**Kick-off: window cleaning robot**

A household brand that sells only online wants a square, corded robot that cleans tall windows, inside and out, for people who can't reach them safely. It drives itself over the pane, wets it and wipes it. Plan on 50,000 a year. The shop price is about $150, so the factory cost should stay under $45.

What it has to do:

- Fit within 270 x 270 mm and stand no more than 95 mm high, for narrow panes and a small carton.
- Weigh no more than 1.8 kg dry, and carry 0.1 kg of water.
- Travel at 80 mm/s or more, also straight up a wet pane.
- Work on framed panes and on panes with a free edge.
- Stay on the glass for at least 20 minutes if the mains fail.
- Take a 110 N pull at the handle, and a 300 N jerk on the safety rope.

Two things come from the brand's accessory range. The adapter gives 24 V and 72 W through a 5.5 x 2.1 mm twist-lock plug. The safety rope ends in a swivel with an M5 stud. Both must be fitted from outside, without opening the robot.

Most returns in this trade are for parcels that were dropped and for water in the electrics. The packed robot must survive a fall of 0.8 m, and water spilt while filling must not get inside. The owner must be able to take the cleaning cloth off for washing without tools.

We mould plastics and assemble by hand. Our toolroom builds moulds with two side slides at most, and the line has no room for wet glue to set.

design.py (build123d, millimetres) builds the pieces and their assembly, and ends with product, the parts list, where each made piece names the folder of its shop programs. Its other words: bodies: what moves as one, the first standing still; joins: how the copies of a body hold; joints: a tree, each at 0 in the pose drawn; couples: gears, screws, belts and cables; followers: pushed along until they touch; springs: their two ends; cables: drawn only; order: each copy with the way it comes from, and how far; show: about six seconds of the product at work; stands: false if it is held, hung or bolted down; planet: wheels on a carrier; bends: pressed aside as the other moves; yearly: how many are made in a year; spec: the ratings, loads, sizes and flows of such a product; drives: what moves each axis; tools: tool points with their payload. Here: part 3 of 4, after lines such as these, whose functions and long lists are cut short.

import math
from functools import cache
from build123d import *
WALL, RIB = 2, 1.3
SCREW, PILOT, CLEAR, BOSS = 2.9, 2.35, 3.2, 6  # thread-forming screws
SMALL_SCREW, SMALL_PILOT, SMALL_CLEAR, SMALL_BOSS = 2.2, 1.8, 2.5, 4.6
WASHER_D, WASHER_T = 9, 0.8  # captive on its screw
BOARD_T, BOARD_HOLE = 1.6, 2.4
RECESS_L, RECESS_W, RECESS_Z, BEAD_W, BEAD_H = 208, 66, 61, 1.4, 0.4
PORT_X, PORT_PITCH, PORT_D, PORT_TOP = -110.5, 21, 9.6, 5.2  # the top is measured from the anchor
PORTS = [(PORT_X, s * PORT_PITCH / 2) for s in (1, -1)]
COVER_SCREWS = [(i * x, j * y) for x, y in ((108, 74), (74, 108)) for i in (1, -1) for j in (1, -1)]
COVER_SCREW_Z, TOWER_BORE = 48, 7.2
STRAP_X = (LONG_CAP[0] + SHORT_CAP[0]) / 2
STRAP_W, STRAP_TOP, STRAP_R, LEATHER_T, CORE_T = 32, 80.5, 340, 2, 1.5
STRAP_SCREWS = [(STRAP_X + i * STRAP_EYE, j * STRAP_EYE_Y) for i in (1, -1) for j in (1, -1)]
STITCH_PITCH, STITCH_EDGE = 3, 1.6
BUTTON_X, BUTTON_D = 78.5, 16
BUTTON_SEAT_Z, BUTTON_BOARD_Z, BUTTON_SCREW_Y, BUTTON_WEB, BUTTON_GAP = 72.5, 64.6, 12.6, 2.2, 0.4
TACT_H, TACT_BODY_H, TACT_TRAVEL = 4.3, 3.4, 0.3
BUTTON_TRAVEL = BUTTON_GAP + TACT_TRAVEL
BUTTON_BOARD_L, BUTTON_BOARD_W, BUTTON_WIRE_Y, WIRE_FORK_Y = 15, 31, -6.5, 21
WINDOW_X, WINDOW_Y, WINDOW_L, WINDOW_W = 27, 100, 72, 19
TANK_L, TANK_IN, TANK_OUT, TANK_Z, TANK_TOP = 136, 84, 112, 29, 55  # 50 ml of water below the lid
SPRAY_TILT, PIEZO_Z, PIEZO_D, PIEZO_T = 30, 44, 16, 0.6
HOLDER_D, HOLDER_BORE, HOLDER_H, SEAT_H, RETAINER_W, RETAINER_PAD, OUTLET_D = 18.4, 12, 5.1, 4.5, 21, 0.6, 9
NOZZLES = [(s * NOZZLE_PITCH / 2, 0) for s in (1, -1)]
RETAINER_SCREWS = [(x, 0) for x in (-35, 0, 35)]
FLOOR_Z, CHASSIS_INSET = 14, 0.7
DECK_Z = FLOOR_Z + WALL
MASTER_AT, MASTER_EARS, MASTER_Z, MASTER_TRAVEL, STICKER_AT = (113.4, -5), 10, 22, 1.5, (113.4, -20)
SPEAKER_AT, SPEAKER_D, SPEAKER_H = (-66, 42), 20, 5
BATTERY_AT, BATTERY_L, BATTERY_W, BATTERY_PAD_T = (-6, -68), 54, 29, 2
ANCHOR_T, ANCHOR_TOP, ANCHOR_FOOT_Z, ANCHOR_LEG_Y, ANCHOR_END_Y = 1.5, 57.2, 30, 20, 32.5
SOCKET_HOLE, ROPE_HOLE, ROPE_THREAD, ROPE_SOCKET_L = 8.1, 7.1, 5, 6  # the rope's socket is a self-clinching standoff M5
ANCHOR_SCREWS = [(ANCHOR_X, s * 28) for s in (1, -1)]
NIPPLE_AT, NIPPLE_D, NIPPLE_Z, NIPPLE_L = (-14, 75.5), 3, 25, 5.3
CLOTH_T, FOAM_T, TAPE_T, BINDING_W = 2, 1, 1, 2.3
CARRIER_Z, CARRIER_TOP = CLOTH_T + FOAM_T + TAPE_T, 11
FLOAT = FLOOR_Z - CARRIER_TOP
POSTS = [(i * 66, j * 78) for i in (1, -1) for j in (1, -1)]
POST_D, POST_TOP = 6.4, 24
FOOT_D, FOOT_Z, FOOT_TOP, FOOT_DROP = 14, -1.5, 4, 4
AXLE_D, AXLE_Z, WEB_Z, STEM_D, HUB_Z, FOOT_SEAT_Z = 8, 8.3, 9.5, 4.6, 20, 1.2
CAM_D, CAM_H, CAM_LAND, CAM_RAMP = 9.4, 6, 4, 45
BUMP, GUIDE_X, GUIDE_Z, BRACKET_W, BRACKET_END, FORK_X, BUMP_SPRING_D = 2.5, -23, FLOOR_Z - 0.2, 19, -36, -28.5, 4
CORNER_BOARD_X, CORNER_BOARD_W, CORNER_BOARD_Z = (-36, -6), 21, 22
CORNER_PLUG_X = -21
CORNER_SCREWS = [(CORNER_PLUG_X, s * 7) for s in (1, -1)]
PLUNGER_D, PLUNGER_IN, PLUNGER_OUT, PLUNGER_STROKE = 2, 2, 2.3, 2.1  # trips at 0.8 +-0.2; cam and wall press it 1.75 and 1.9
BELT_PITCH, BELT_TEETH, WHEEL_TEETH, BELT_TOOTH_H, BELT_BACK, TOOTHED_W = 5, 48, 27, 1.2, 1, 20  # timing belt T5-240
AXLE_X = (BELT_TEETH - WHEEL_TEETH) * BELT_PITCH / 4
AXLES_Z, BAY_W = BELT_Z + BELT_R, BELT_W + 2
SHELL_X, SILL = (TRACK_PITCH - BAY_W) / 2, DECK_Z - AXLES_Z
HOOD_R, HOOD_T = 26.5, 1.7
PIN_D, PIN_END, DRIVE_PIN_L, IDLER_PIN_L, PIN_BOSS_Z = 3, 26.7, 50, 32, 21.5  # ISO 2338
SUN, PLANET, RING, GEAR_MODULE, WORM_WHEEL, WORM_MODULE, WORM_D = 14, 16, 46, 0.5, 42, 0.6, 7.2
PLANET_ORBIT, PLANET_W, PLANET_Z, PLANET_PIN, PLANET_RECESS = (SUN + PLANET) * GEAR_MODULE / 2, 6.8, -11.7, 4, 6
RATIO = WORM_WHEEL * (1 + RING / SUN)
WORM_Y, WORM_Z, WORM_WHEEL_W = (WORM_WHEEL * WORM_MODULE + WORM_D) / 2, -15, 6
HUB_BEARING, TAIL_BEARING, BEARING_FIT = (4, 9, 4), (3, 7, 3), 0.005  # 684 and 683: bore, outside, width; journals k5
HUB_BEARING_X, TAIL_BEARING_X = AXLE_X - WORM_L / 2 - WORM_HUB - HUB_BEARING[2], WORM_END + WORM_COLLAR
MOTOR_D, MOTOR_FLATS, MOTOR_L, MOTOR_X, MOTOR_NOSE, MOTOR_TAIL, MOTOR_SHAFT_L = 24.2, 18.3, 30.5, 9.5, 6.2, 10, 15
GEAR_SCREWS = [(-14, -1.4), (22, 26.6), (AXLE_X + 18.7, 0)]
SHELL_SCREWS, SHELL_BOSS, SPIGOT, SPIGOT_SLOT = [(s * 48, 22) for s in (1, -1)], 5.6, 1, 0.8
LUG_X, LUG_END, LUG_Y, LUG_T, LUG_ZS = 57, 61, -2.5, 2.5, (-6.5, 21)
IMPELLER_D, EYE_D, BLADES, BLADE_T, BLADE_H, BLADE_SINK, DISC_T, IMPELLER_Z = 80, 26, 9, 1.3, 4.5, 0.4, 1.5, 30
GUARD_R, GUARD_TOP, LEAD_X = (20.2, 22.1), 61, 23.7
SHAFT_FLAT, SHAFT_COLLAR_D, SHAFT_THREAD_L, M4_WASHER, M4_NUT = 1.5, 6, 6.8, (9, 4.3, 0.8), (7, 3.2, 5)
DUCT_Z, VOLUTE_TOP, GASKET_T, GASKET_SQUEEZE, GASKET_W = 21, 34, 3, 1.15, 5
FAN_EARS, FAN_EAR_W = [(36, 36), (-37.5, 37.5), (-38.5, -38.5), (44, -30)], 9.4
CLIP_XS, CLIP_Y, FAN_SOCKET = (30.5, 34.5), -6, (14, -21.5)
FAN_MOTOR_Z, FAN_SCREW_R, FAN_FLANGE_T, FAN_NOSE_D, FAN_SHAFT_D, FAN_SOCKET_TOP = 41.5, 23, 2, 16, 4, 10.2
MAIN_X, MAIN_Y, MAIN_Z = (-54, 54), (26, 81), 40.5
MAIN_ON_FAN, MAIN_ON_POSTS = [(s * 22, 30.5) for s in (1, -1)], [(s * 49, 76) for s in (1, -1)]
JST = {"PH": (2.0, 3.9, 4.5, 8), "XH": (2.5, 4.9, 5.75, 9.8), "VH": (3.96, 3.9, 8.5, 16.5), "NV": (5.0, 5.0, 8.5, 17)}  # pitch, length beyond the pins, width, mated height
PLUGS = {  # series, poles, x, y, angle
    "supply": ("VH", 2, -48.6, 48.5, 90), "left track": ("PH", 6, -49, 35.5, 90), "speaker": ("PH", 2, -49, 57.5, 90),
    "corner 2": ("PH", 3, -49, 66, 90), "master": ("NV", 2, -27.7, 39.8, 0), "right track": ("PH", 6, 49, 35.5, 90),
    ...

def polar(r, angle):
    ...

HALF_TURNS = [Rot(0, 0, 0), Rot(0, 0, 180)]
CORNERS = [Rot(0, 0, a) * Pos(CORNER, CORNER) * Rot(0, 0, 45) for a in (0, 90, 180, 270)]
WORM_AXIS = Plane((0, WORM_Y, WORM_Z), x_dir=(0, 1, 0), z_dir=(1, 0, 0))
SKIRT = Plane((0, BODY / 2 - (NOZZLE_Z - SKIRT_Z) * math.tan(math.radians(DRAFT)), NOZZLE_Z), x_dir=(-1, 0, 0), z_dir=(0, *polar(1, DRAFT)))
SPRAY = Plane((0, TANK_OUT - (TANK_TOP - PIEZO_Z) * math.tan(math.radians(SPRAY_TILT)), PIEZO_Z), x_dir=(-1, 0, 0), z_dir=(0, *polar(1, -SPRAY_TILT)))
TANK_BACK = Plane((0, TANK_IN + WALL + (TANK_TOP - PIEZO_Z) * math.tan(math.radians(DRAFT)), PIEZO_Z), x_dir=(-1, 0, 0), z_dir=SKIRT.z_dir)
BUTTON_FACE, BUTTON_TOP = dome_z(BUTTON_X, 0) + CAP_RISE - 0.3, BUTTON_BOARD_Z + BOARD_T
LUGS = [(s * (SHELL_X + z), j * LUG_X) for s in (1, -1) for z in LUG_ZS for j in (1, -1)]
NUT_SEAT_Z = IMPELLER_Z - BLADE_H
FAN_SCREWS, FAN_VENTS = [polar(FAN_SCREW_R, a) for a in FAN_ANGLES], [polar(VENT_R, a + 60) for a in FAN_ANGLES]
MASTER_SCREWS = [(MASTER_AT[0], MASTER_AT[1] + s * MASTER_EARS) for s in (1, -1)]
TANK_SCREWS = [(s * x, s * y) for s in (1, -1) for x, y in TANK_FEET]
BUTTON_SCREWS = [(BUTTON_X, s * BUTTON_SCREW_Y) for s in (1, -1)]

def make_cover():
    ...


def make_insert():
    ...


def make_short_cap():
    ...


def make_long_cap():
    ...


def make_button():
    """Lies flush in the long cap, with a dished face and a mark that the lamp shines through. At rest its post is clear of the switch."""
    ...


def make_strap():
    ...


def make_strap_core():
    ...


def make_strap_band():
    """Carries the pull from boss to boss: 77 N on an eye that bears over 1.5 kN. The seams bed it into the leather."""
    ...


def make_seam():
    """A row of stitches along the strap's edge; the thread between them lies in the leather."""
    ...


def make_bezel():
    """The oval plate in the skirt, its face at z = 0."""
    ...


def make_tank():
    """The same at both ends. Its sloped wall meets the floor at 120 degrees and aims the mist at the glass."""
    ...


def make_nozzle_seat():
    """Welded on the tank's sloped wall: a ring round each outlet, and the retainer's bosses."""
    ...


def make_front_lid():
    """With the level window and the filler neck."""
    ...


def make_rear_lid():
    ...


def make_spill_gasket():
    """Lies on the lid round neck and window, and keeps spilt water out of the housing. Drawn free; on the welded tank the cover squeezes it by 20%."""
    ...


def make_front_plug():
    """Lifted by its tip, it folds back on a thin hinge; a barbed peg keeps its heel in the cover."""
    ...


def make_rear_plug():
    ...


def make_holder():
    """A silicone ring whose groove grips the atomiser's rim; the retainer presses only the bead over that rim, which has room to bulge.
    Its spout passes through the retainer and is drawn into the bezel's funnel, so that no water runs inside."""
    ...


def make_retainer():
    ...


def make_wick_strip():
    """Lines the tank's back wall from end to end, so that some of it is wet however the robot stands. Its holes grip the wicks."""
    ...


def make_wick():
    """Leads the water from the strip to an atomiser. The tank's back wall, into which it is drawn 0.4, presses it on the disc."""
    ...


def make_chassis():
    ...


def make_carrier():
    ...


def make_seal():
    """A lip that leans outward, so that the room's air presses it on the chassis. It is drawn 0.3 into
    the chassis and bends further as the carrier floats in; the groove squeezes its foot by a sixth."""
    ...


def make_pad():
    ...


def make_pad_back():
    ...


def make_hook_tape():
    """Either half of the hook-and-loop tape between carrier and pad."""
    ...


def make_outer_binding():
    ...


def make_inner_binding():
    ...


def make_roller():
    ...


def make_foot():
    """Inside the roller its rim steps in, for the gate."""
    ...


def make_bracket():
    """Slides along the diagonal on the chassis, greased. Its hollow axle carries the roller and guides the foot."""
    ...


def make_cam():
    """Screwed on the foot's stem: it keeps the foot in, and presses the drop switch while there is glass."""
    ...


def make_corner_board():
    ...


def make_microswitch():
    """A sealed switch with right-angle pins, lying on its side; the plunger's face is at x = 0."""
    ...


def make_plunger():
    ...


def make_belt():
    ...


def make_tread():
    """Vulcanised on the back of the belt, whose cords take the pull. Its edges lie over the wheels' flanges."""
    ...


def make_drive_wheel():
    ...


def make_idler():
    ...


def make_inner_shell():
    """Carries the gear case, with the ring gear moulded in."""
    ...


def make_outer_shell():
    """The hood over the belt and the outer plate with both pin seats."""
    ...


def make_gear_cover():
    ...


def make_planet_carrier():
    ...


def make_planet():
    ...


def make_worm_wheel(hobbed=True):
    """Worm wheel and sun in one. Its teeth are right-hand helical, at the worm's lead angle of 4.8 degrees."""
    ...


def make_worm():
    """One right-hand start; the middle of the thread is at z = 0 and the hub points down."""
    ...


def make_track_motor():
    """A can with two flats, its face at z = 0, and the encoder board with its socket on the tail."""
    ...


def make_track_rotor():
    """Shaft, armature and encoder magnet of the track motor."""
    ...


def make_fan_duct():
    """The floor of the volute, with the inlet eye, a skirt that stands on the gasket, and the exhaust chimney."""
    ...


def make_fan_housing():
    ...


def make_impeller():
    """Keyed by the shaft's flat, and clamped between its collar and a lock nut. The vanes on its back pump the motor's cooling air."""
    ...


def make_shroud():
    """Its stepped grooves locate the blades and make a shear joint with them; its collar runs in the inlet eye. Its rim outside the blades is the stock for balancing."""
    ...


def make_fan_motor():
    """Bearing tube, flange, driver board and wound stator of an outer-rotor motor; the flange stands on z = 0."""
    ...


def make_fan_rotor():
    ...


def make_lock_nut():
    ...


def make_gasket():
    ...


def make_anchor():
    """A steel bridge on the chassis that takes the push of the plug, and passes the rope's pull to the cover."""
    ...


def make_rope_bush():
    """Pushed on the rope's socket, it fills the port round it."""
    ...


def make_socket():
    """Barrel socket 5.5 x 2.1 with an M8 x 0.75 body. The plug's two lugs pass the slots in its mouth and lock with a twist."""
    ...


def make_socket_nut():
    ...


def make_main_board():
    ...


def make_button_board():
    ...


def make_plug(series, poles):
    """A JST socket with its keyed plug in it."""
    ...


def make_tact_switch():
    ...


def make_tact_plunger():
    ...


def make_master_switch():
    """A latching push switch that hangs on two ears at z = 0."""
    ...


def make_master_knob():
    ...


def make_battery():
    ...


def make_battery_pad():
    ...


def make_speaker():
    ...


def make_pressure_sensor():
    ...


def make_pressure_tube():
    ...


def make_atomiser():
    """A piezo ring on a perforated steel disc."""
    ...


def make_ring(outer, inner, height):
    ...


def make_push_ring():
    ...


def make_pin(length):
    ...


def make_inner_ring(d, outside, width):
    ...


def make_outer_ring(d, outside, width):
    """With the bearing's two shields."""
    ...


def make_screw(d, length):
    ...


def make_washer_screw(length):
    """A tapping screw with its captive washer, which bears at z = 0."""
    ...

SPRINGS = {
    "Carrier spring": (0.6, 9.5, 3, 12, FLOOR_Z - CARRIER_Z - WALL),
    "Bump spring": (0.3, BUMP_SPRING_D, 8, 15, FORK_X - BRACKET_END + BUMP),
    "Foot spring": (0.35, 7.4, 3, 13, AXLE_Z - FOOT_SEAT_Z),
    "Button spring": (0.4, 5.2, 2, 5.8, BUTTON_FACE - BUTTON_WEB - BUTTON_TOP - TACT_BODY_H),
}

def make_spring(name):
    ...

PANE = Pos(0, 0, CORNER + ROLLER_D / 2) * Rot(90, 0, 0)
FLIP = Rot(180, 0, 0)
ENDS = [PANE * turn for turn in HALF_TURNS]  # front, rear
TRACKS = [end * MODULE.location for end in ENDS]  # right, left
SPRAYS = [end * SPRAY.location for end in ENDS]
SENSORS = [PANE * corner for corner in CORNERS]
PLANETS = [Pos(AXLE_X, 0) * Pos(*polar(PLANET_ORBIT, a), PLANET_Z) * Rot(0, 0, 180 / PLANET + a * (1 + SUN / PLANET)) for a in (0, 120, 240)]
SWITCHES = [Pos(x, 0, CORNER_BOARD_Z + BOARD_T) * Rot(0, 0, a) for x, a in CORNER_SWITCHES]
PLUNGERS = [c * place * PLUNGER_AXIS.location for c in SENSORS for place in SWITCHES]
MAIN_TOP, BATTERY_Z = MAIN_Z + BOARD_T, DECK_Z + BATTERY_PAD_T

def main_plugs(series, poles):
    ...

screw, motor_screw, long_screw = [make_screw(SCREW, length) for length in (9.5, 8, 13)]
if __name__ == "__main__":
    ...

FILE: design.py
    small_screw, post_screw, guide_screw, push_ring, spill_gasket = make_screw(SMALL_SCREW, 6.5), make_washer_screw(9.5), make_washer_screw(6.5), make_push_ring(), make_spill_gasket()
    hub_inner, hub_outer, tail_inner, tail_outer = [ring(*bearing) for bearing in (HUB_BEARING, TAIL_BEARING) for ring in (make_inner_ring, make_outer_ring)]
    inner_shell, outer_shell, gear_cover, belt, drive_wheel, idler = make_inner_shell(), make_outer_shell(), make_gear_cover(), make_belt(), make_drive_wheel(), make_idler()
    planet_carrier, planet, worm_wheel, worm, track_motor, track_rotor = make_planet_carrier(), make_planet(), make_worm_wheel(), make_worm(), make_track_motor(), make_track_rotor()
    drive_pin, idler_pin, tread, seam, tape, wick_strip, wick = make_pin(DRIVE_PIN_L), make_pin(IDLER_PIN_L), make_tread(), make_seam(), make_hook_tape(), make_wick_strip(), make_wick()
    tank, nozzle_seat, holder, atomiser, retainer, bezel = make_tank(), make_nozzle_seat(), make_holder(), make_atomiser(), make_retainer(), make_bezel()
    bracket, roller, foot, cam, corner_board, microswitch, plunger = make_bracket(), make_roller(), make_foot(), make_cam(), make_corner_board(), make_microswitch(), make_plunger()
    carrier_spring, bump_spring, foot_spring, button_spring = map(make_spring, SPRINGS)
    plug = {kind[:2]: make_plug(*kind[:2]) for kind in PLUGS.values()}
    assembly = Compound(children=[
        PANE * make_chassis(),  # Chassis-1
        PANE * make_cover(),  # Cover-1
        *[PANE * Pos(*at, COVER_SCREW_Z - WALL) * FLIP * screw for at in COVER_SCREWS],  # Cover screw
        PANE * make_insert(),  # Handle insert-1
        PANE * make_long_cap(),  # Long cap-1
        PANE * make_short_cap(),  # Short cap-1
        PANE * Pos(STRAP_X, 0, STRAP_TOP) * make_strap(),  # Strap-1
        PANE * Pos(STRAP_X, 0, STRAP_TOP) * make_strap_core(),  # Strap core-1
        PANE * Pos(STRAP_X, 0, STRAP_TOP) * make_strap_band(),  # Strap band-1
        *[PANE * Pos(STRAP_X, s * (STRAP_W / 2 - STITCH_EDGE), STRAP_TOP) * seam for s in (1, -1)],  # Strap thread
        *[PANE * Pos(*at, RECESS_Z - WALL) * FLIP * long_screw for at in STRAP_SCREWS],  # Strap screw
        PANE * Pos(BUTTON_X, 0) * make_button(),  # Button-1
        PANE * Pos(BUTTON_X, 0, BUTTON_BOARD_Z) * make_button_board(),  # Button board-1
        PANE * Pos(BUTTON_X, 0, BUTTON_TOP) * make_tact_switch(),  # Tact switch-1
        PANE * Pos(BUTTON_X, 0, BUTTON_TOP) * make_tact_plunger(),  # Tact plunger-1
        PANE * Pos(BUTTON_X, 0, BUTTON_TOP + TACT_BODY_H) * button_spring,  # Button spring-1
        *[PANE * Pos(*at, BUTTON_BOARD_Z) * FLIP * small_screw for at in BUTTON_SCREWS],  # Button screw
        *[end * tank for end in ENDS],  # Tank
        PANE * make_front_lid(),  # Front tank lid-1
        PANE * make_rear_lid(),  # Rear tank lid-1
        *[PANE * Pos(0, s * WINDOW_Y, TANK_TOP + WALL) * spill_gasket for s in (1, -1)],  # Spill gasket
        PANE * make_front_plug(),  # Front fill plug-1
        PANE * make_rear_plug(),  # Rear fill plug-1
        *[spray * nozzle_seat for spray in SPRAYS],  # Nozzle seat
        *[end * TANK_BACK.location * wick_strip for end in ENDS],  # Wick strip
        *[end * Pos(-x, 0) * wick for end in ENDS for x, _ in NOZZLES],  # Wick
        *[spray * Pos(*at) * holder for spray in SPRAYS for at in NOZZLES],  # Atomiser holder
        *[spray * Pos(*at, (SEAT_H - PIEZO_T) / 2) * atomiser for spray in SPRAYS for at in NOZZLES],  # Atomiser
        *[spray * Pos(0, 0, SEAT_H) * retainer for spray in SPRAYS],  # Nozzle retainer
        *[spray * Pos(*at, SEAT_H + WALL + RETAINER_PAD) * small_screw for spray in SPRAYS for at in RETAINER_SCREWS],  # Retainer screw
        *[end * SKIRT.location * bezel for end in ENDS],  # Nozzle bezel
        *[PANE * Pos(*at, FLOOR_Z) * FLIP * screw for at in TANK_SCREWS],  # Tank screw
        *[track * inner_shell for track in TRACKS],  # Inner shell
        *[track * outer_shell for track in TRACKS],  # Outer shell
        *[track * gear_cover for track in TRACKS],  # Gear cover
        *[track * Pos(0, 0, BAY_W / 2) * belt for track in TRACKS],  # Belt
        *[track * Pos(0, 0, BAY_W / 2) * tread for track in TRACKS],  # Tread
        *[track * Pos(AXLE_X, 0, BAY_W / 2) * drive_wheel for track in TRACKS],  # Drive wheel
        *[track * Pos(-AXLE_X, 0, BAY_W / 2) * Rot(0, 0, 180 / WHEEL_TEETH) * idler for track in TRACKS],  # Idler
        *[track * Pos(AXLE_X, 0) * planet_carrier for track in TRACKS],  # Planet carrier
        *[track * place * planet for track in TRACKS for place in PLANETS],  # Planet
        *[track * Pos(AXLE_X, 0) * worm_wheel for track in TRACKS],  # Worm wheel
        *[track * Pos(AXLE_X, 0) * WORM_AXIS.location * worm for track in TRACKS],  # Worm
        *[track * Pos(HUB_BEARING_X, 0) * WORM_AXIS.location * hub_inner for track in TRACKS],  # Hub bearing inner
        *[track * Pos(HUB_BEARING_X, 0) * WORM_AXIS.location * hub_outer for track in TRACKS],  # Hub bearing outer
        *[track * Pos(TAIL_BEARING_X, 0) * WORM_AXIS.location * tail_inner for track in TRACKS],  # Tail bearing inner
        *[track * Pos(TAIL_BEARING_X, 0) * WORM_AXIS.location * tail_outer for track in TRACKS],  # Tail bearing outer
        *[track * Pos(MOTOR_X, 0) * WORM_AXIS.location * track_motor for track in TRACKS],  # Track motor
        *[track * Pos(MOTOR_X, 0) * WORM_AXIS.location * track_rotor for track in TRACKS],  # Track rotor
        *[track * Pos(AXLE_X, 0, PIN_END - DRIVE_PIN_L) * drive_pin for track in TRACKS],  # Drive pin
        *[track * Pos(-AXLE_X, 0, PIN_END - IDLER_PIN_L) * idler_pin for track in TRACKS],  # Idler pin
        *[track * Pos(*at, WORM_Z - 2.5) * FLIP * screw for track in TRACKS for at in GEAR_SCREWS],  # Gear screw
        *[track * Pos(*at, -WALL - SPIGOT) * FLIP * screw for track in TRACKS for at in SHELL_SCREWS],  # Shell screw
        *[PANE * Pos(*at, AXLES_Z + LUG_Y + LUG_T) * screw for at in LUGS],  # Lug screw
        PANE * Pos(0, 0, DECK_Z) * make_gasket(),  # Fan gasket-1
        PANE * make_fan_duct(),  # Fan duct-1
        PANE * make_fan_housing(),  # Fan housing-1
        PANE * Pos(0, 0, IMPELLER_Z) * make_impeller(),  # Impeller-1
        PANE * Pos(0, 0, IMPELLER_Z) * make_shroud(),  # Impeller shroud-1
        PANE * Pos(0, 0, FAN_MOTOR_Z) * make_fan_motor(),  # Fan motor-1
        PANE * Pos(0, 0, FAN_MOTOR_Z) * make_fan_rotor(),  # Fan rotor-1
        PANE * Pos(0, 0, NUT_SEAT_Z) * FLIP * make_ring(*M4_WASHER),  # Impeller washer-1
        PANE * Pos(0, 0, NUT_SEAT_Z - M4_WASHER[2]) * FLIP * make_lock_nut(),  # Impeller nut-1
        *[PANE * Pos(*at, FAN_MOTOR_Z + FAN_FLANGE_T) * motor_screw for at in FAN_SCREWS],  # Motor screw
        *[PANE * Pos(*at, DUCT_Z + 2 * WALL) * screw for at in FAN_EARS],  # Fan screw
        PANE * make_carrier(),  # Pad carrier-1
        PANE * make_seal(),  # Chamber seal-1
        *[PANE * Pos(*at, CARRIER_Z + WALL) * carrier_spring for at in POSTS],  # Carrier spring
        *[PANE * Pos(*at, POST_TOP) * post_screw for at in POSTS],  # Post screw
        PANE * Pos(0, 0, CARRIER_Z - TAPE_T / 2) * tape,  # Hook tape-1
        PANE * Pos(0, 0, CARRIER_Z - TAPE_T) * tape,  # Loop tape-1
        PANE * Pos(0, 0, CLOTH_T) * make_pad_back(),  # Pad back-1
        PANE * make_pad(),  # Pad cloth-1
        PANE * make_outer_binding(),  # Outer binding-1
        PANE * make_inner_binding(),  # Inner binding-1
        *[c * bracket for c in SENSORS],  # Corner bracket
        *[c * roller for c in SENSORS],  # Corner roller
        *[c * Pos(0, 0, WEB_Z - 0.45) * push_ring for c in SENSORS],  # Push-on ring
        *[c * foot for c in SENSORS],  # Drop foot
        *[c * Pos(0, 0, FOOT_SEAT_Z) * foot_spring for c in SENSORS],  # Foot spring
        *[c * Pos(0, 0, HUB_Z) * cam for c in SENSORS],  # Foot cam
        *[c * Pos(0, 0, HUB_Z + CAM_H) * small_screw for c in SENSORS],  # Cam screw
        *[c * Pos(BRACKET_END - BUMP, 0, DECK_Z + BUMP_SPRING_D / 2 + 0.1) * Rot(0, 90, 0) * bump_spring for c in SENSORS],  # Bump spring
        *[c * Pos(GUIDE_X, 0, GUIDE_Z) * FLIP * guide_screw for c in SENSORS],  # Guide screw
        *[c * Pos(0, 0, CORNER_BOARD_Z) * corner_board for c in SENSORS],  # Corner board
        *[c * place * microswitch for c in SENSORS for place in SWITCHES],  # Microswitch
        *[place * plunger for place in PLUNGERS],  # Switch plunger
        *[c * Pos(CORNER_PLUG_X, 0, CORNER_BOARD_Z + BOARD_T) * plug["PH", 3] for c in SENSORS],  # Corner plug
        *[c * Pos(*at, CORNER_BOARD_Z + BOARD_T) * small_screw for c in SENSORS for at in CORNER_SCREWS],  # Corner screw
        PANE * make_anchor(),  # Rope anchor-1
        PANE * Pos(*PORTS[0], ANCHOR_TOP) * make_socket(),  # Supply socket-1
        PANE * Pos(*PORTS[0], ANCHOR_TOP - ANCHOR_T) * make_socket_nut(),  # Socket nut-1
        PANE * Pos(*PORTS[1], ANCHOR_TOP - ANCHOR_T) * make_ring(ROPE_HOLE, ROPE_THREAD, ROPE_SOCKET_L),  # Rope socket-1
        PANE * Pos(*PORTS[1], ANCHOR_TOP) * make_rope_bush(),  # Rope bush-1
        *[PANE * Pos(*at, ANCHOR_FOOT_Z + ANCHOR_T) * screw for at in ANCHOR_SCREWS],  # Anchor screw
        PANE * Pos(*MASTER_AT, MASTER_Z) * make_master_switch(),  # Master switch-1
        PANE * Pos(*MASTER_AT, MASTER_Z) * make_master_knob(),  # Master knob-1
        *[PANE * Pos(*at, MASTER_Z + 1.2) * small_screw for at in MASTER_SCREWS],  # Switch screw
        PANE * Pos(*BATTERY_AT, DECK_Z) * make_battery_pad(),  # Battery pad-1
        PANE * Pos(*BATTERY_AT, BATTERY_Z) * make_battery(),  # Battery-1
        PANE * Pos(*SPEAKER_AT, DECK_Z) * make_speaker(),  # Speaker-1
        PANE * Pos(0, 0, MAIN_Z) * make_main_board(),  # Main board-1
        PANE * Pos(*NIPPLE_AT, MAIN_Z) * make_pressure_sensor(),  # Pressure sensor-1
        PANE * Pos(*NIPPLE_AT, NIPPLE_Z) * make_pressure_tube(),  # Pressure tube-1
        *[place * plug["VH", 2] for place in main_plugs("VH", 2)],  # Power plug
        *[place * plug["NV", 2] for place in main_plugs("NV", 2)],  # Master plug
        *[place * plug["XH", 3] for place in main_plugs("XH", 3)],  # Battery plug
        *[place * plug["XH", 4] for place in main_plugs("XH", 4)],  # Fan plug
        *[place * plug["PH", 2] for place in main_plugs("PH", 2)],  # Speaker plug
        *[place * plug["PH", 3] for place in main_plugs("PH", 3)],  # Sensor plug
        *[place * plug["PH", 4] for place in main_plugs("PH", 4)],  # Signal plug
        *[place * plug["PH", 5] for place in main_plugs("PH", 5)],  # Button plug
        *[place * plug["PH", 6] for place in main_plugs("PH", 6)],  # Track plug
        *[PANE * Pos(*at, MAIN_TOP) * small_screw for at in MAIN_ON_FAN + MAIN_ON_POSTS],  # Board screw
    ])


# ---------------------------------------------------------------- the product
def at(frame, *p):
    return [round(v, 3) for v in (frame * Pos(*p)).position]


def way(frame, *v):
    return [round(b - a, 6) for a, b in zip(frame.position, (frame * Pos(*v)).position)]


def copies(name, *numbers):
    """Copies by their numbers; the whole k-th set of n is copies(name, (k, n))."""
    numbers = [i for k in numbers for i in (range((k[0] - 1) * k[1] + 1, k[0] * k[1] + 1) if isinstance(k, tuple) else [k])]
    return [f"{name}-{i}" for i in numbers]


def put(names, frame=None, v=(0, 0, 1), travel=60, **more):
    return {"put": names, **({"from": way(frame, *v), "travel": travel} if frame else {}), **more}


def harness(wire, colours, *corners, first="frame", of=None):
    """Wires bundled round a way through corners in the robot's frame; of gives their share of a larger bundle."""
    (d, bend), points = wire, [Vector(c) for c in corners[::-1]]
    start, count = of or (0, len(colours))
    runs = [(b - a).normalized() for a, b in zip(points, points[1:])]
    side = Plane((0, 0, 0), z_dir=runs[0]).x_dir
    stations = [(points[0], runs[0], side)]
    for corner, u, v in zip(points[1:], runs, runs[1:]):
        lead = bend * math.tan(math.radians(u.get_angle(v)) / 2)
        stations.append((corner - u * lead, u, side))
        side = side.rotate(Axis((0, 0, 0), u.cross(v)), u.get_angle(v))
        stations.append((corner + v * lead, v, side))
    stations = [(points[-1], runs[-1], side)] + stations[::-1]
    stations = [s for s, after in zip(stations, stations[1:] + [None]) if after is None or (after[0] - s[0]).length > 0.5]
    seats = [polar(0.52 * d / math.sin(math.pi / count), 360 * (start + k) / count) for k in range(len(colours))]
    return [{"d": d, "finish": colour + " plastic", "through": [[first if k < 2 else "frame", at(PANE, *(p + n * a + v.cross(n) * b)), way(PANE, *-v)] for k, (p, v, n) in enumerate(stations)]}
            for colour, (a, b) in zip(colours, seats)]


def into(name, wire):
    """The last two corners of a harness: above its plug, and on it."""
    series, _, x, y, _ = PLUGS[name]
    return (x, y, MAIN_TOP + JST[series][3] + wire[1]), (x, y, MAIN_TOP + JST[series][3])


def made(folder, material, finish, **more):
    return {"folder": folder, "material": material, "finish": finish, **more}


def bought(name, material, finish, grams, **more):
    return {"bought": name, "material": material, "finish": finish, "grams": grams, **more}


WHITE, GREY, BLACK, NATURAL = "#ecece8 plastic", "#b9bab6 plastic", "#232325 plastic", "#f1eee2 plastic"
UP, DOWN = (0, 0, 1), (0, 0, -1)
SIGNAL, POWER, LEAD = (0.8, 4.5), (1.2, 5.2), (0.7, 3.6)  # wire diameter, bend radius of the bundle
CORES = ("red", "black", "yellow", "white", "blue", "green")
SIDES, FOUR = {1: "right", 2: "left"}, (1, 2, 3, 4)
TRACK_MOTOR = "DC motor 24 V 0.46 A 8000 rpm 8 mN m, flat can 24.2 x 18.3 x 30.5, knurled 2 mm shaft, with Hall encoder"
FAN_MOTOR = "brushless fan motor 12-24 V 2.7 A 25000 rpm 20 mN m, 1500 rpm/V, two ball bearings, stainless shaft with collar, flat and M4 end, with speed-controlled driver"
MICROSWITCH = "sealed microswitch 13.3 x 5.3 12 V 2 A, pin plunger 0.75 N with return spring, right-angle pins COM, NO, NC"
GREASE = "1 g of plastic-safe synthetic grease with PTFE, NLGI 2, in each gear case; a film on pins and corner slides"
TACT, MASTER = "tact switch 6x6x4.3 12 V 50 mA with return spring", "latching push switch 30 V 4 A with return spring"
WIRE_Z, HOOD_Z, CLIP_Z = MAIN_TOP + JST["PH"][3] + SIGNAL[1], AXLES_Z + HOOD_R + 2.3, VOLUTE_TOP + WALL + 2
POWER_Z, SUPPLY_Z = MAIN_TOP + JST["XH"][3] + POWER[1], MAIN_TOP + JST["VH"][3] + POWER[1]
ENCODER = (SHELL_X + WORM_Z - 6.8, MOTOR_X - MOTOR_L - 8, AXLES_Z + WORM_Y)


def corner_harness(k):
    x, y, z = (CORNERS[k - 1] * Pos(CORNER_PLUG_X, 0, CORNER_BOARD_Z + BOARD_T + JST["PH"][3])).position
    s = math.copysign(1, x)
    run = [(s * 66, 66, WIRE_Z)] if y > 0 else [(s * 52, -56, WIRE_Z), (s * CLIP_XS[0], -26, CLIP_Z), (s * CLIP_XS[0], 6, CLIP_Z), (s * 36, 16, WIRE_Z)]
    return harness(SIGNAL, CORES[:3], (x, y, z), (x, y, WIRE_Z), *run, *into(f"corner {k}", SIGNAL), first=f"bumper {k}")


def spray_harness(front, x):
    start, bend = [(HALF_TURNS[not front] * SPRAY.location * Pos(x, y, (SEAT_H + PIEZO_T) / 2)).position for y in (-PIEZO_D / 2, -PIEZO_D - 1)]
    gap, under, share = (MAIN_Y[1] + TANK_IN) / 2, TANK_Z - 2.2, (2 * (x > 0), 4)
    if front:
        return harness(LEAD, CORES[:2], start, bend, (bend.X, gap + 7, under), (bend.X, gap, under), (bend.X, gap, into("front spray", LEAD)[0][2]), *into("front spray", LEAD), of=share)
    return harness(LEAD, CORES[:2], start, bend, (bend.X - 8, -102, 24), (-59, -102, 24), (-58, -91, 25), (-57, -82, under), (-54, -68, 40), (-CLIP_XS[1], -50, 41), (-CLIP_XS[1], -26, CLIP_Z), (-CLIP_XS[1], 6, CLIP_Z), (-35, 17, 55), (-35, 45, 55), *into("rear spray", LEAD), of=share)


def track_order(k):
    t, one = TRACKS[k - 1], lambda name: copies(name, k)
    bearings = [put(one(f"{end} bearing inner") + one(f"{end} bearing outer"), t, (s, 0, 0), 8) for end, s in (("Hub", -1), ("Tail", 1))]
    return [{"group": f"worm {k}", "steps": [put(one("Worm")), *bearings]},
            {"group": f"motor {k}", "steps": [put(one("Track motor") + one("Track rotor")), put([f"@worm {k}"], t, (1, 0, 0), 20)]},
            {"group": f"mesh {k}", "steps": [put([f"@motor {k}"]), put(one("Worm wheel"), t, (0, -1, 0), 10)]},
            {"group": f"tread {k}", "steps": [put(one("Belt")), put(one("Tread"), in_place="poured")]},  # pressed on in its mould
            {"group": f"belt {k}", "steps": [put([f"@tread {k}"]), put(one("Drive wheel"), t, DOWN, 30), put(one("Idler"), t, UP, 30)]},
            # Worm, planets and pins get GREASE before the cover goes on
            {"group": f"track {k}", "steps": [
                put(one("Inner shell")), put(one("Planet carrier"), t, DOWN, 35), put(copies("Planet", (k, 3)), t, DOWN, 20),
                put([f"@mesh {k}"], t, DOWN, 25), put(one("Gear cover"), t, DOWN, 25), put(copies("Gear screw", (k, 3)), t, DOWN, 25),
                put(one("Drive pin") + one("Idler pin"), t, UP, 55), put([f"@belt {k}"], t, UP, 30), put(one("Outer shell"), t, UP, 30), put(copies("Shell screw", (k, 2)), t, DOWN, 35)]}]


def tank_order(k, end):
    s = SPRAYS[k - 1]
    pairs = [{"group": f"atomiser {n}", "steps": [put(copies("Atomiser holder", n)), put(copies("Atomiser", n), s, UP, 6)]} for n in (2 * k - 1, 2 * k)]
    return [*pairs, {"group": f"tank {k}", "steps": [
        # The seat is welded first, while an anvil can back the wall
        put(copies("Tank", k)), put(copies("Nozzle seat", k), s, UP, 15), put(copies("Wick strip", k), PANE, UP, 25), put([f"{end} tank lid-1"], PANE, UP, 10),
        put(copies("Wick", (k, 2)), ENDS[k - 1], (0, 1, 0), 30), put([f"@atomiser {2 * k - 1}"], s, UP, 15), put([f"@atomiser {2 * k}"], s, UP, 15),
        put(copies("Nozzle retainer", k), s, UP, 15), put(copies("Retainer screw", (k, 3)), s, UP, 15), put(copies("Spill gasket", k), PANE, UP, 15)]}]


def switch_order(k):
    pairs = [put(copies("Microswitch", n) + copies("Switch plunger", n), PANE, UP, 12) for n in (2 * k - 1, 2 * k)]
    return {"group": f"corner board {k}", "steps": [put(copies("Corner board", k)), *pairs, put(copies("Corner plug", k), PANE, UP, 12)]}


MAIN_PLUGS = ["Power plug-1", "Master plug-1", "Battery plug-1", "Fan plug-1", "Speaker plug-1", *copies("Sensor plug", *FOUR), *copies("Signal plug", 1, 2), "Button plug-1", *copies("Track plug", 1, 2)]
PAD = ["Pad cloth-1", "Pad back-1", "Outer binding-1", "Inner binding-1"]

product = {
    "name": "Window cleaning robot",
    "yearly": 50000,
    "pieces": {
        "Chassis": made("chassis", "PC-ABS", "#a9aaa7 plastic"),
        "Cover": made("cover", "PC-ABS", WHITE),
        "Handle insert": made("insert", "ABS", "#9fa2ae plastic"),
        "Long cap": made("long_cap", "ABS", WHITE),
        "Short cap": made("short_cap", "ABS", WHITE),
        "Strap": made("strap", "leather", "#ad5337 leather"),  # polyurethane-coated leather
        "Strap core": made("strap_core", "fabric", "#8a3c26 fabric"),
        "Strap band": made("strap_band", "stainless spring steel 301", "stainless steel", flexible=True),
        "Strap thread": bought("polyester sewing thread Tex 135", "fabric", "#7a3420 fabric", 0.1),
        "Button": made("button", "PC", WHITE),
        "Button board": made("button_board", "FR4", "green"),
        "Tact switch": bought(TACT, "PA6", BLACK, 0.3),
        "Tact plunger": bought(TACT, "PA6", BLACK, 0.05),
        "Tank": made("tank", "PC", "#0a74d0 plastic"),
        "Nozzle seat": made("nozzle_seat", "PC", "#0a74d0 plastic"),
        "Front tank lid": made("front_lid", "PC", "#0a74d0 plastic"),
        "Rear tank lid": made("rear_lid", "PC", "#0a74d0 plastic"),
        "Front fill plug": made("front_plug", "silicone", "#f4f4f2 rubber"),
        "Rear fill plug": made("rear_plug", "silicone", "#f4f4f2 rubber"),
        "Spill gasket": made("spill_gasket", "foam", "black foam"),
        "Wick strip": made("wick_strip", "felt", "white felt"),
        "Wick": bought("fibre wick rod 7 mm, one end cut at 30 degrees", "felt", "white felt", 0.2),
        "Atomiser holder": made("holder", "silicone", "#f4f4f2 rubber"),
        "Atomiser": bought("piezo mesh atomiser disc 16 mm 110 kHz 1.5 W", "stainless steel 316", "stainless steel", 0.6),
        "Nozzle retainer": made("retainer", "PBT-GF30", WHITE),
        "Nozzle bezel": made("bezel", "ABS", WHITE),
        "Inner shell": made("inner_shell", "PA6-GF30", BLACK),
        "Outer shell": made("outer_shell", "PA6-GF30", BLACK),
        "Gear cover": made("gear_cover", "PA6-GF30", BLACK),
        "Belt": bought("timing belt T5-240, 20 wide, chloroprene with glass cords", "rubber CR", "black rubber", 12),
        "Tread": made("tread", "rubber CR", "black rubber"),
        "Drive wheel": made("drive_wheel", "acetal (POM)", GREY),
        "Idler": made("idler", "acetal (POM)", GREY),
        "Planet carrier": made("planet_carrier", "acetal (POM)", NATURAL),
        "Planet": made("planet", "PA6", "#e2d9b8 plastic"),
        "Worm wheel": made("worm_wheel", "acetal (POM)", NATURAL),
        "Worm": made("worm", "brass C360", "brass"),
        **{f"{end} bearing {ring}": {"bought": f"BEARING {size}"} for end, size in (("Hub", 684), ("Tail", 683)) for ring in ("inner", "outer")},
        "Track motor": bought(TRACK_MOTOR, "steel DC01", "zinc steel", 34),
        "Track rotor": bought(TRACK_MOTOR, "steel C45", "steel", 16),
        "Drive pin": {"bought": f"ISO2338 {PIN_D}x{DRIVE_PIN_L}", "material": "stainless steel 304"},
        "Idler pin": {"bought": f"ISO2338 {PIN_D}x{IDLER_PIN_L}", "material": "stainless steel 304"},
        "Fan gasket": made("gasket", "foam", "black foam"),
        "Fan duct": made("fan_duct", "ABS", BLACK),
        "Fan housing": made("fan_housing", "PC-ABS", BLACK),
        "Impeller": made("impeller", "PA6-GF30", "#4a4a4e plastic"),
        "Impeller shroud": made("shroud", "PA6-GF30", "#4a4a4e plastic"),
        "Fan motor": bought(FAN_MOTOR, "aluminium A380", "aluminium", 75),
        "Fan rotor": bought(FAN_MOTOR, "stainless steel 420", "stainless steel", 45, threads=[
            {"male": True, "d": FAN_SHAFT_D, "pitch": 0.7, "from": [0, 0, NUT_SEAT_Z - FAN_MOTOR_Z + 1], "to": [0, 0, NUT_SEAT_Z - FAN_MOTOR_Z - SHAFT_THREAD_L]}]),
        "Impeller washer": {"bought": "ISO7089 M4"},
        "Impeller nut": {"bought": "ISO10511 M4"},
        "Pad carrier": made("carrier", "PC-ABS", GREY),
        "Chamber seal": made("seal", "silicone", "#9a9a9a rubber"),
        **{name: made(name.lower().replace(" ", "_"), "stainless steel 304", "stainless steel") for name in SPRINGS},
        **{half + " tape": made("hook_tape", "fabric", "#77777a fabric") for half in ("Hook", "Loop")},
        "Pad back": made("pad_back", "foam", "#8a8a8a foam"),
        "Pad cloth": made("pad", "fabric", "#858585 fabric"),
        "Outer binding": bought("binding tape 8 mm, folded", "fabric", "#9a9a9a fabric", 2.5),
        "Inner binding": bought("binding tape 8 mm, folded, short length", "fabric", "#9a9a9a fabric", 1.2),
        "Corner bracket": made("bracket", "acetal (POM)", GREY),
        "Corner roller": made("roller", "PA6", "#c6c7c3 plastic"),
        "Push-on ring": bought("push-on retaining ring ZA 8, six barbed claws", "stainless spring steel 301", "stainless steel", 0.2),
        "Drop foot": made("foot", "PA6", "#c6c7c3 plastic"),
        "Foot cam": made("cam", "acetal (POM)", NATURAL),
        "Corner board": made("corner_board", "FR4", "green"),
        "Microswitch": bought(MICROSWITCH, "PBT-GF30", BLACK, 0.5),
        "Switch plunger": bought(MICROSWITCH, "acetal (POM)", NATURAL, 0.05),
        "Rope anchor": made("anchor", "structural steel S355", "zinc steel"),
        "Rope socket": {"bought": f"STANDOFF M{ROPE_THREAD}x{ROPE_SOCKET_L}"},
        "Rope bush": made("rope_bush", "TPE", "#4a4a4c rubber"),
        "Supply socket": bought("twist-lock DC socket 5.5 x 2.1 30 V 5 A, M8 x 0.75", "PBT-GF30", "#4a4a4c plastic", 3, threads=[{"male": True, "d": 8, "pitch": 0.75, "from": [0, 0, 0], "to": [0, 0, -4.6]}]),
        "Socket nut": bought("panel nut M8 x 0.75", "brass C360", "nickel", 0.6, threads=[{"male": False, "d": 8, "pitch": 0.75, "from": [0, 0, 0], "to": [0, 0, -2]}]),
        "Master switch": bought(MASTER, "PA6", BLACK, 2.5),
        "Master knob": bought(MASTER, "PA6", "#3a3a3c plastic", 0.3),
        "Battery pad": made("battery_pad", "foam", "black foam"),
        "Battery": bought("Li-ion pack 4S 14500 14.8 V 500 mAh with protection board and thermistor", "PVC", "#1f62d6 plastic", 80),
        "Speaker": bought("speaker 20 mm 8 ohm 0.5 W", "steel DC01", "zinc steel", 4),
        "Main board": made("main_board", "FR4", "green"),
        "Pressure sensor": bought("pressure sensor XGZP6859D -10 kPa 3.3 V", "PBT-GF30", BLACK, 0.4),
        "Pressure tube": bought("silicone tube 2.5 x 4.5", "silicone", "#e8e8e8 rubber", 0.3),

        **{name: bought(f"JST {kind}-pole socket with keyed plug, {amps} A", "PA6", NATURAL, 0.5) for name, kind, amps in (
            ("Power plug", "VH 2", 10), ("Master plug", "NV 2", 10), ("Battery plug", "XH 3", 3), ("Fan plug", "XH 4", 3), ("Speaker plug", "PH 2", 2), ("Sensor plug", "PH 3", 2),
            ("Corner plug", "PH 3", 2), ("Signal plug", "PH 4", 2), ("Button plug", "PH 5", 2), ("Track plug", "PH 6", 2))},
        **{name + " screw": bought(f"tapping screw {SCREW} x {length} with captive {WASHER_D} mm washer, ISO 10510", "cold-heading steel C10C", "zinc steel", grams, threads=[
            {"male": True, "d": SCREW, "pitch": -1.1, "from": [0, 0, 0], "to": [0, 0, WASHER_T - length]}]) for name, length, grams in (("Post", 9.5, 1.1), ("Guide", 6.5, 0.95))},
        **{name + " screw": {"bought": "TAPPING 2.9x9.5"} for name in ("Cover", "Tank", "Gear", "Shell", "Lug", "Fan", "Anchor")},
        **{name + " screw": {"bought": "TAPPING 2.2x6.5"} for name in ("Button", "Retainer", "Cam", "Corner", "Switch", "Board")},
        **{name + " screw": {"bought": f"TAPPING 2.9x{length}"} for name, length in (("Motor", 8), ("Strap", 13))},
    },
    "bodies": {
        "frame": ["Chassis-1"],
        "fan": ["Fan rotor-1", "Impeller-1", "Impeller shroud-1", "Impeller washer-1", "Impeller nut-1"],
        **{f"{side} {body}": [f"{name}-{k}" for name in names] for k, side in SIDES.items() for body, names in (
            ("wheel", ("Drive wheel", "Planet carrier")), ("idler", ("Idler",)), ("sun", ("Worm wheel",)), ("rotor", ("Track rotor", "Worm", "Hub bearing inner", "Tail bearing inner")))},
        **{f"planet {n}": copies("Planet", n) for n in range(1, 7)},
        "carrier": ["Pad carrier-1", "Chamber seal-1", "Hook tape-1", "Loop tape-1", *PAD, *copies("Post screw", *FOUR)],
        **{f"bumper {k}": [f"{name}-{k}" for name in ("Corner bracket", "Push-on ring", "Guide screw", "Corner board", "Corner plug")]
           + [c for name in ("Microswitch", "Corner screw") for c in copies(name, (k, 2))] for k in FOUR},
        **{f"roller {k}": copies("Corner roller", k) for k in FOUR},
        **{f"foot {k}": [f"{name}-{k}" for name in ("Drop foot", "Foot cam", "Cam screw")] for k in FOUR},
        **{f"plunger {n}": copies("Switch plunger", n) for n in range(1, 9)},
        "button": ["Button-1"],
        "tact plunger": ["Tact plunger-1"],
        "master knob": ["Master knob-1"],
    },
    "joins": [
        # Welded by ultrasound. Lids and seats stand on their energy directors and the blades on the steps of their shear joint;
        # the weld then closes each by 0.3
        ["Front tank lid-1", "Tank-1", "weld"], ["Rear tank lid-1", "Tank-2", "weld"], ["Impeller shroud-1", "Impeller-1", "weld"],
        *[[f"Nozzle seat-{k}", f"Tank-{k}", "weld"] for k in SIDES],
        # A fill plug peels out of the neck by hand and hangs on its peg
        *[join for end in ("Front", "Rear") for join in ([f"{end} fill plug-1", f"{end} tank lid-1", "press"], [f"{end} fill plug-1", "Cover-1", "snap"])],
        *[[f"Worm-{k}", f"{name}-{k}", "press"] for k in SIDES for name in ("Track rotor", "Hub bearing inner", "Tail bearing inner")],
        # The rope socket's head is pressed flush into the anchor's underside, so that the rope pulls it tighter
        ["Rope socket-1", "Rope anchor-1", "press"], ["Rope bush-1", "Rope socket-1", "press"],
        ["Chamber seal-1", "Pad carrier-1", "press"], ["Pressure tube-1", "Chassis-1", "press"], ["Pressure tube-1", "Pressure sensor-1", "press"],
        *[[f"Wick-{n}", f"Wick strip-{(n + 1) // 2}", "press"] for n in FOUR],
        *[[f"Tread-{k}", f"Belt-{k}", "overmould"] for k in SIDES],
        *[[f"Nozzle bezel-{k}", "Cover-1", "snap"] for k in SIDES],
        *[[f"Push-on ring-{k}", f"Corner bracket-{k}", "press"] for k in FOUR],
        # Hooks hold the loops, with no glue: the pad peels off for washing
        ["Loop tape-1", "Hook tape-1", "glue"],
        # Self-adhesive backs; the battery's pad has two
        ["Hook tape-1", "Pad carrier-1", "glue"], ["Battery pad-1", "Chassis-1", "glue"], ["Battery-1", "Battery pad-1", "glue"], ["Speaker-1", "Chassis-1", "glue"],
        *[[name, "Strap-1", "sew"] for name in ("Strap core-1", "Strap thread-1", "Strap thread-2")],
        *[[name, PAD[0], "sew"] for name in PAD[1:]], ["Loop tape-1", "Pad back-1", "sew"],
        *[[name, "Main board-1", "solder"] for name in (*MAIN_PLUGS, "Pressure sensor-1")], ["Tact switch-1", "Button board-1", "solder"],
        *[[name, f"Corner board-{k}", "solder"] for k in FOUR for name in (f"Corner plug-{k}", *copies("Microswitch", (k, 2)))],
    ],
    "joints": [
        {"name": "fan", "type": "hinge", "on": "frame", "moves": "fan", "at": at(PANE, 0, 0, IMPELLER_Z), "axis": way(PANE, *UP)},
        *[{"name": f"{side} {name}", "type": "hinge", "on": "frame", "moves": f"{side} {body}", "at": at(TRACKS[k - 1], *p), "axis": way(PANE, *axis)} for k, side in SIDES.items() for name, body, p, axis in (
            ("track", "wheel", (AXLE_X, 0, BAY_W / 2), (-1, 0, 0)), ("idler", "idler", (-AXLE_X, 0, BAY_W / 2), (-1, 0, 0)),
            ("sun", "sun", (AXLE_X, 0, WORM_Z), (-1, 0, 0)), ("rotor", "rotor", (AXLE_X, WORM_Y, WORM_Z), (0, -1, 0)))],
        *[{"name": f"planet {3 * k - 2 + n}", "type": "hinge", "on": f"{side} wheel", "moves": f"planet {3 * k - 2 + n}", "at": at(TRACKS[k - 1] * place, 0, 0, PLANET_W / 2), "axis": way(PANE, -1, 0, 0)}
          for k, side in SIDES.items() for n, place in enumerate(PLANETS)],
        {"name": "float", "type": "slide", "on": "frame", "moves": "carrier", "at": at(PANE, 0, 0, CARRIER_Z), "axis": way(PANE, *UP), "range": [0, FLOAT]},
        *[joint for k, c in zip(FOUR, SENSORS) for joint in (
            {"name": f"bump {k}", "type": "slide", "on": "frame", "moves": f"bumper {k}", "at": at(c, 0, 0, DECK_Z), "axis": way(c, -1, 0, 0), "range": [0, BUMP]},
            {"name": f"roller {k}", "type": "hinge", "on": f"bumper {k}", "moves": f"roller {k}", "at": at(c, 0, 0, WEB_Z), "axis": way(c, *UP)},
            {"name": f"foot {k}", "type": "slide", "on": f"bumper {k}", "moves": f"foot {k}", "at": at(c, 0, 0, FOOT_TOP), "axis": way(c, *UP), "range": [0, FOOT_DROP]})],
        {"name": "button", "type": "slide", "on": "frame", "moves": "button", "at": at(PANE, BUTTON_X, 0, BUTTON_SEAT_Z), "axis": way(PANE, *DOWN), "range": [0, BUTTON_TRAVEL]},
        {"name": "tact plunger", "type": "slide", "on": "frame", "moves": "tact plunger", "at": at(PANE, BUTTON_X, 0, BUTTON_TOP + TACT_BODY_H), "axis": way(PANE, *DOWN), "range": [0, TACT_TRAVEL]},
        *[{"name": f"plunger {n}", "type": "slide", "on": f"bumper {(n + 1) // 2}", "moves": f"plunger {n}", "at": at(place, 0, 0, 0), "axis": way(place, *DOWN), "range": [0, PLUNGER_STROKE]} for n, place in enumerate(PLUNGERS, 1)],
        {"name": "master switch", "type": "slide", "on": "frame", "moves": "master knob", "at": at(PANE, *MASTER_AT, FLOOR_Z), "axis": way(PANE, *UP), "range": [0, MASTER_TRAVEL]},
    ],
    "couples": [couple for k, side in SIDES.items() for couple in (
        {"follows": f"{side} idler", "drive": f"{side} track", "between": [f"Idler-{k}", f"Drive wheel-{k}"], "belt": f"Belt-{k}"},
        *[{"follows": f"planet {n}", "drive": f"{side} track", "ratio": -RING / PLANET, "between": [f"Planet-{n}", f"Inner shell-{k}"], "planet": True} for n in range(3 * k - 2, 3 * k + 1)],
        {"follows": f"{side} sun", "drive": f"{side} track", "ratio": 1 + RING / SUN, "between": [f"Worm wheel-{k}", f"Planet-{3 * k}"], "planet": True},
        {"follows": f"{side} rotor", "drive": f"{side} sun", "ratio": WORM_WHEEL, "between": [f"Worm-{k}", f"Worm wheel-{k}"]})],
    "springs": [
        *[{"copy": f"Carrier spring-{k}", "from": ["carrier", at(PANE, *p, CARRIER_Z + WALL)], "to": ["frame", at(PANE, *p, FLOOR_Z)]} for k, p in zip(FOUR, POSTS)],
        *[{"copy": f"Foot spring-{k}", "from": [f"foot {k}", at(c, 0, 0, FOOT_SEAT_Z)], "to": [f"bumper {k}", at(c, 0, 0, AXLE_Z)]} for k, c in zip(FOUR, SENSORS)],
        *[{"copy": f"Bump spring-{k}", "from": ["frame", at(c, BRACKET_END - BUMP, 0, DECK_Z + BUMP_SPRING_D / 2 + 0.1)], "to": [f"bumper {k}", at(c, FORK_X, 0, DECK_Z + BUMP_SPRING_D / 2 + 0.1)]} for k, c in zip(FOUR, SENSORS)],
        {"copy": "Button spring-1", "from": ["frame", at(PANE, BUTTON_X, 0, BUTTON_TOP + TACT_BODY_H)], "to": ["button", at(PANE, BUTTON_X, 0, BUTTON_FACE - BUTTON_WEB)]},
    ],
    "followers": [
        {"joint": "tact plunger", "between": ["Tact plunger-1", "Button-1"], "toward": -1},
        *[{"joint": f"plunger {n}", "between": [f"Switch plunger-{n}", other], "toward": -1} for k in FOUR for n, other in ((2 * k - 1, f"Foot cam-{k}"), (2 * k, "Chassis-1"))],
    ],
    "bends": [["Chamber seal-1", "Chassis-1"]],
    # Tracks: 8 mN m x 180 x 0.42 (greased) = 0.6 N m at 44 rpm, 100 mm/s, 56 N of pull in all. The worm holds them without a brake.
    #   At the drivers' limit of 0.77 A a motor gives 13.4 mN m, which is the peak of 1.0 N m.
    # Fan: a tip speed of 105 m/s at a pressure coefficient of 0.6 gives 7.9 kPa. Its driver sets the speed, and the pressure sensor trims it;
    #   the peak torque is for running up, below half speed. Wound for 1500 rpm/V, it still makes 14900 rpm from a pack that is down to 12 V.
    # The vacuum acts on 242 cm2 (the opening and a third of the pad); the 208 cm2 inside the seal load the tracks, less 16 N of springs.
    #                            kPa    rpm  fan input  treads  pad
    #   taking hold, or a leak   7.9  25000     65 W    148 N   39 N   tracks, spray and charger stopped
    #   cleaning                 4.0  17800     24 W     67 N   25 N   a climb takes 0.6 x 25 + 19 = 34 N
    # Cooling air comes in through the floor, passes board, pack and fan motor, and leaves with the exhaust.
    "drives": [
        *[{"joint": f"{side} track", "by": [f"Track motor-{k}", f"Track rotor-{k}"], "rated": 0.6, "peak": 1.0, "speed": round(8000 * 6 / RATIO)} for k, side in SIDES.items()],
        {"joint": "fan", "by": ["Fan motor-1", "Fan rotor-1"], "rated": 0.02, "peak": 0.04, "speed": 25000 * 6},
    ],
    "tools": [{"on": "Pad carrier-1", "at": at(PANE, 0, 0, 0), "payload_kg": 0.1}],  # the water, which rides in the tanks
    # Rails
    #   VIN   24 V 3 A from the outside adapter: twist-lock socket, power pair, 10 A plug J1, fuse F1
    #   VBAT  14.8 V 500 mAh pack with protection and thermistor: battery lead, plug J2. The charger U5 gives it 0.24 A up to 16.8 V,
    #         ends the charge by itself, and stops below 0 C, above 50 C or when the controller says so. A gauge chip counts the
    #         pack's charge; the controller doesn't drive unless that lasts 20 minutes at the measured draw
    #   VSYS  VIN or, when the mains fails, VBAT, each through diodes, then the master switch (pair on the 10 A plug J3, of a wider pitch than J1): fan, tracks, atomisers
    #         cleaning: fan 1.0 + tracks 0.92 + atomisers 0.25 + charger 0.2 + logic 0.1 = 2.5 A
    #         pushing or turning, spray and charger off: 1.0 + 1.54 + 0.1 = 2.6 A; full vacuum: 2.7 + 0.1 = 2.8 A; on the pack 1.2 A at most
    #   3V3   step-down converter from VSYS, 0.5 A: controller, radio, sensors, encoders, amplifier
    # Loads and inputs
    #   fan motor, limited to 2.7 A by the driver on it: supply, PWM and speed signal on J4
    #   track motors 0.46 A, limited to 0.77 A by a DRV8870 each; with their encoders on the 6-wire harnesses, J5 and J6
    #   four atomisers, a 300 V logic-level MOSFET and a choke each: two leads a disc, J7 front and J8 rear
    #   four drop and four bump switches: three wires from each corner board, J9 to J12
    #   power button and lamp: four wires with a service loop, J13, whose empty fifth pole tells it from the spray plugs
    #   speaker: PAM8302, J14; chamber pressure: tube to U7
    #   The safety rope ends in a swivel with an M5 x 8 stud, which the user screws into the rope socket from outside.
    #   Stop: a short press stops tracks and spray, a long one the fan too; the master switch cuts all drives.
    "cables": [
        *harness(POWER, CORES[:2], (PORT_X - 2.6, PORTS[0][1] - 2.6, ANCHOR_TOP - 6.4), (PORT_X - 2.6, 0, HOOD_Z), (-92, 0, HOOD_Z), (-88, PLUGS["supply"][3], HOOD_Z), (-68, PLUGS["supply"][3], SUPPLY_Z), *into("supply", POWER)),
        *harness(POWER, CORES[:2], (*MASTER_AT, MASTER_Z + 8), (*MASTER_AT, HOOD_Z + 0.5), (92, MASTER_AT[1], HOOD_Z + 0.5), (84, 30, HOOD_Z + 0.5), (62, 43, HOOD_Z + 0.5), (38, 45, SUPPLY_Z), (0, 45, SUPPLY_Z), *into("master", POWER)),
        *harness(POWER, CORES[:3], (BATTERY_AT[0] - BATTERY_L / 2, BATTERY_AT[1], 36), (-43, BATTERY_AT[1], 36), (-43, -60, 52), (-LEAD_X, -16, POWER_Z), (-LEAD_X, 16, POWER_Z), *into("battery", POWER)),
        *harness(POWER, CORES[:4], (*FAN_SOCKET, FAN_MOTOR_Z + FAN_SOCKET_TOP), (*FAN_SOCKET, POWER_Z), (LEAD_X, -17, POWER_Z), (LEAD_X, 17, POWER_Z), *into("fan", POWER)),
        *harness(SIGNAL, CORES, ENCODER, (ENCODER[0], -38, ENCODER[2]), (44, -38, ENCODER[2]), (CLIP_XS[1], -22, CLIP_Z), (CLIP_XS[1], 4, CLIP_Z), (46, 17, WIRE_Z), *into("right track", SIGNAL)),
        *harness(SIGNAL, CORES, (-ENCODER[0], -ENCODER[1], ENCODER[2]), (-ENCODER[0], 40, ENCODER[2]), (-ENCODER[0], 40, WIRE_Z), *into("left track", SIGNAL)),
        *harness(SIGNAL, CORES[:4], (BUTTON_X, BUTTON_WIRE_Y, BUTTON_BOARD_Z), (BUTTON_X, BUTTON_WIRE_Y, RECESS_Z - 3.4), (BUTTON_X, 40, RECESS_Z - 3.4), (86, 68, 50), (66, 76, 46), (60, PLUGS["button"][3], WIRE_Z), *into("button", SIGNAL)),
        *harness(SIGNAL, CORES[:2], (*SPEAKER_AT, DECK_Z + SPEAKER_H), (*SPEAKER_AT, 30), (SPEAKER_AT[0], PLUGS["speaker"][3], WIRE_Z), *into("speaker", SIGNAL)),
        *[wire for k in FOUR for wire in corner_harness(k)],
        *[wire for front in (True, False) for x, _ in NOZZLES for wire in spray_harness(front, x)],
    ],
    "order": [
        *track_order(1), *track_order(2), *tank_order(1, "Front"), *tank_order(2, "Rear"), *map(switch_order, FOUR),
        {"group": "impeller", "steps": [put(["Impeller-1"]), put(["Impeller shroud-1"], PANE, DOWN, 10)]},
        # Before the duct goes on, the impeller is balanced on its motor to G6.3 by trimming the shroud's rim; the cut isn't drawn
        {"group": "fan", "steps": [put(["Fan housing-1"]), put(["Fan motor-1", "Fan rotor-1"], PANE, UP, 45), put(copies("Motor screw", 1, 2, 3), PANE, UP, 30), put(["@impeller"], PANE, DOWN, 20),
                                   put(["Impeller washer-1"], PANE, DOWN, 12), put(["Impeller nut-1"], PANE, DOWN, 12), put(["Fan duct-1"], PANE, DOWN, 10)]},
        {"group": "anchor", "steps": [put(["Rope anchor-1"]), put(["Rope socket-1"], PANE, DOWN, 30), put(["Supply socket-1"], PANE, UP, 12), put(["Socket nut-1"], PANE, DOWN, 30), put(["Rope bush-1"], PANE, UP, 8)]},
        {"group": "main board", "steps": [put(["Main board-1"]), put(MAIN_PLUGS, PANE, UP, 12), put(["Pressure sensor-1"], PANE, DOWN, 12), put(["Pressure tube-1"], PANE, DOWN, 12)]},
        {"group": "carrier", "steps": [put(["Pad carrier-1"]), put(["Hook tape-1"], PANE, DOWN, 10), put(["Chamber seal-1"], PANE, UP, 25), put(copies("Carrier spring", *FOUR), PANE, UP, 25)]},
        {"group": "button board", "steps": [put(["Button board-1"]), put(["Tact switch-1", "Tact plunger-1"], PANE, UP, 8)]},
        {"group": "long cap", "steps": [put(["Long cap-1"]), put(["Button-1"], PANE, DOWN, 16), put(["Button spring-1"], PANE, DOWN, 16), put(["@button board"], PANE, DOWN, 16), put(copies("Button screw", 1, 2), PANE, DOWN, 16)]},
        {"group": "strap", "steps": [put(["Strap-1"]), put(["Strap band-1"], PANE, DOWN, 15), put(["Strap core-1"], PANE, DOWN, 15), put(copies("Strap thread", 1, 2), in_place="threaded")]},
        {"group": "handle", "steps": [put(["@strap"]), put(["@long cap"], PANE, UP, 20), put(["Short cap-1"], PANE, UP, 20)]},
        {"group": "cover", "steps": [put(["Cover-1"]), put(["Handle insert-1"], PANE, UP, 12), put(["@handle"], PANE, UP, 20), put(copies("Strap screw", *FOUR), PANE, DOWN, 55)]},
        # The bindings are folded round the pad's edges as they are sewn
        {"group": "pad", "steps": [put(PAD[:1]), put(PAD[1:2], PANE, UP, 10), put(PAD[2:], in_place="wound"), put(["Loop tape-1"], PANE, UP, 10)]},
        # The chassis is turned over three times; a nest holds brackets and tanks at the first turn, feet and carrier at the second
        put(["Chassis-1"]), put(copies("Corner bracket", *FOUR), PANE), put(["@tank 1"], PANE), put(["@tank 2"], PANE),
        put(copies("Guide screw", *FOUR), PANE, DOWN, 20), put(copies("Tank screw", *FOUR), PANE, DOWN, 30),
        put(copies("Corner roller", *FOUR), PANE, DOWN, 20), put(copies("Push-on ring", *FOUR), PANE, DOWN, 20), put(copies("Foot spring", *FOUR), PANE, DOWN, 20),
        put(copies("Drop foot", *FOUR), PANE, DOWN, 30), put(["@carrier"], PANE, DOWN, 30),
        put(copies("Post screw", *FOUR), PANE), put(copies("Foot cam", *FOUR), PANE), put(copies("Cam screw", *FOUR), PANE), put(copies("Bump spring", *FOUR), PANE),
        *[put([f"@corner board {k}"], PANE) for k in FOUR], put(copies("Corner screw", (1, 8)), PANE),
        put(["Fan gasket-1"], PANE), put(["@fan"], PANE), put(copies("Fan screw", *FOUR), PANE),
        put(["@track 1"], PANE), put(["@track 2"], PANE), put(copies("Lug screw", (1, 8)), PANE),
        put(["@anchor"], PANE), put(copies("Anchor screw", 1, 2), PANE), put(["Master switch-1", "Master knob-1"], PANE), put(copies("Switch screw", 1, 2), PANE),
        put(["Speaker-1", "Battery pad-1"], PANE), put(["@main board"], PANE), put(copies("Board screw", *FOUR), PANE), put(["Battery-1"], PANE),
        # The bezels reach under the tanks: they go in after the cover, and are prised out before it comes off
        put(["@cover"], PANE), *[put([f"Nozzle bezel-{k}"], ENDS[k - 1] * SKIRT.location, UP, 20) for k in SIDES], put(["Front fill plug-1", "Rear fill plug-1"], PANE, UP, 30),
        put(copies("Cover screw", (1, 8)), PANE, DOWN, 55), put(["@pad"], PANE, DOWN, 15),
    ],
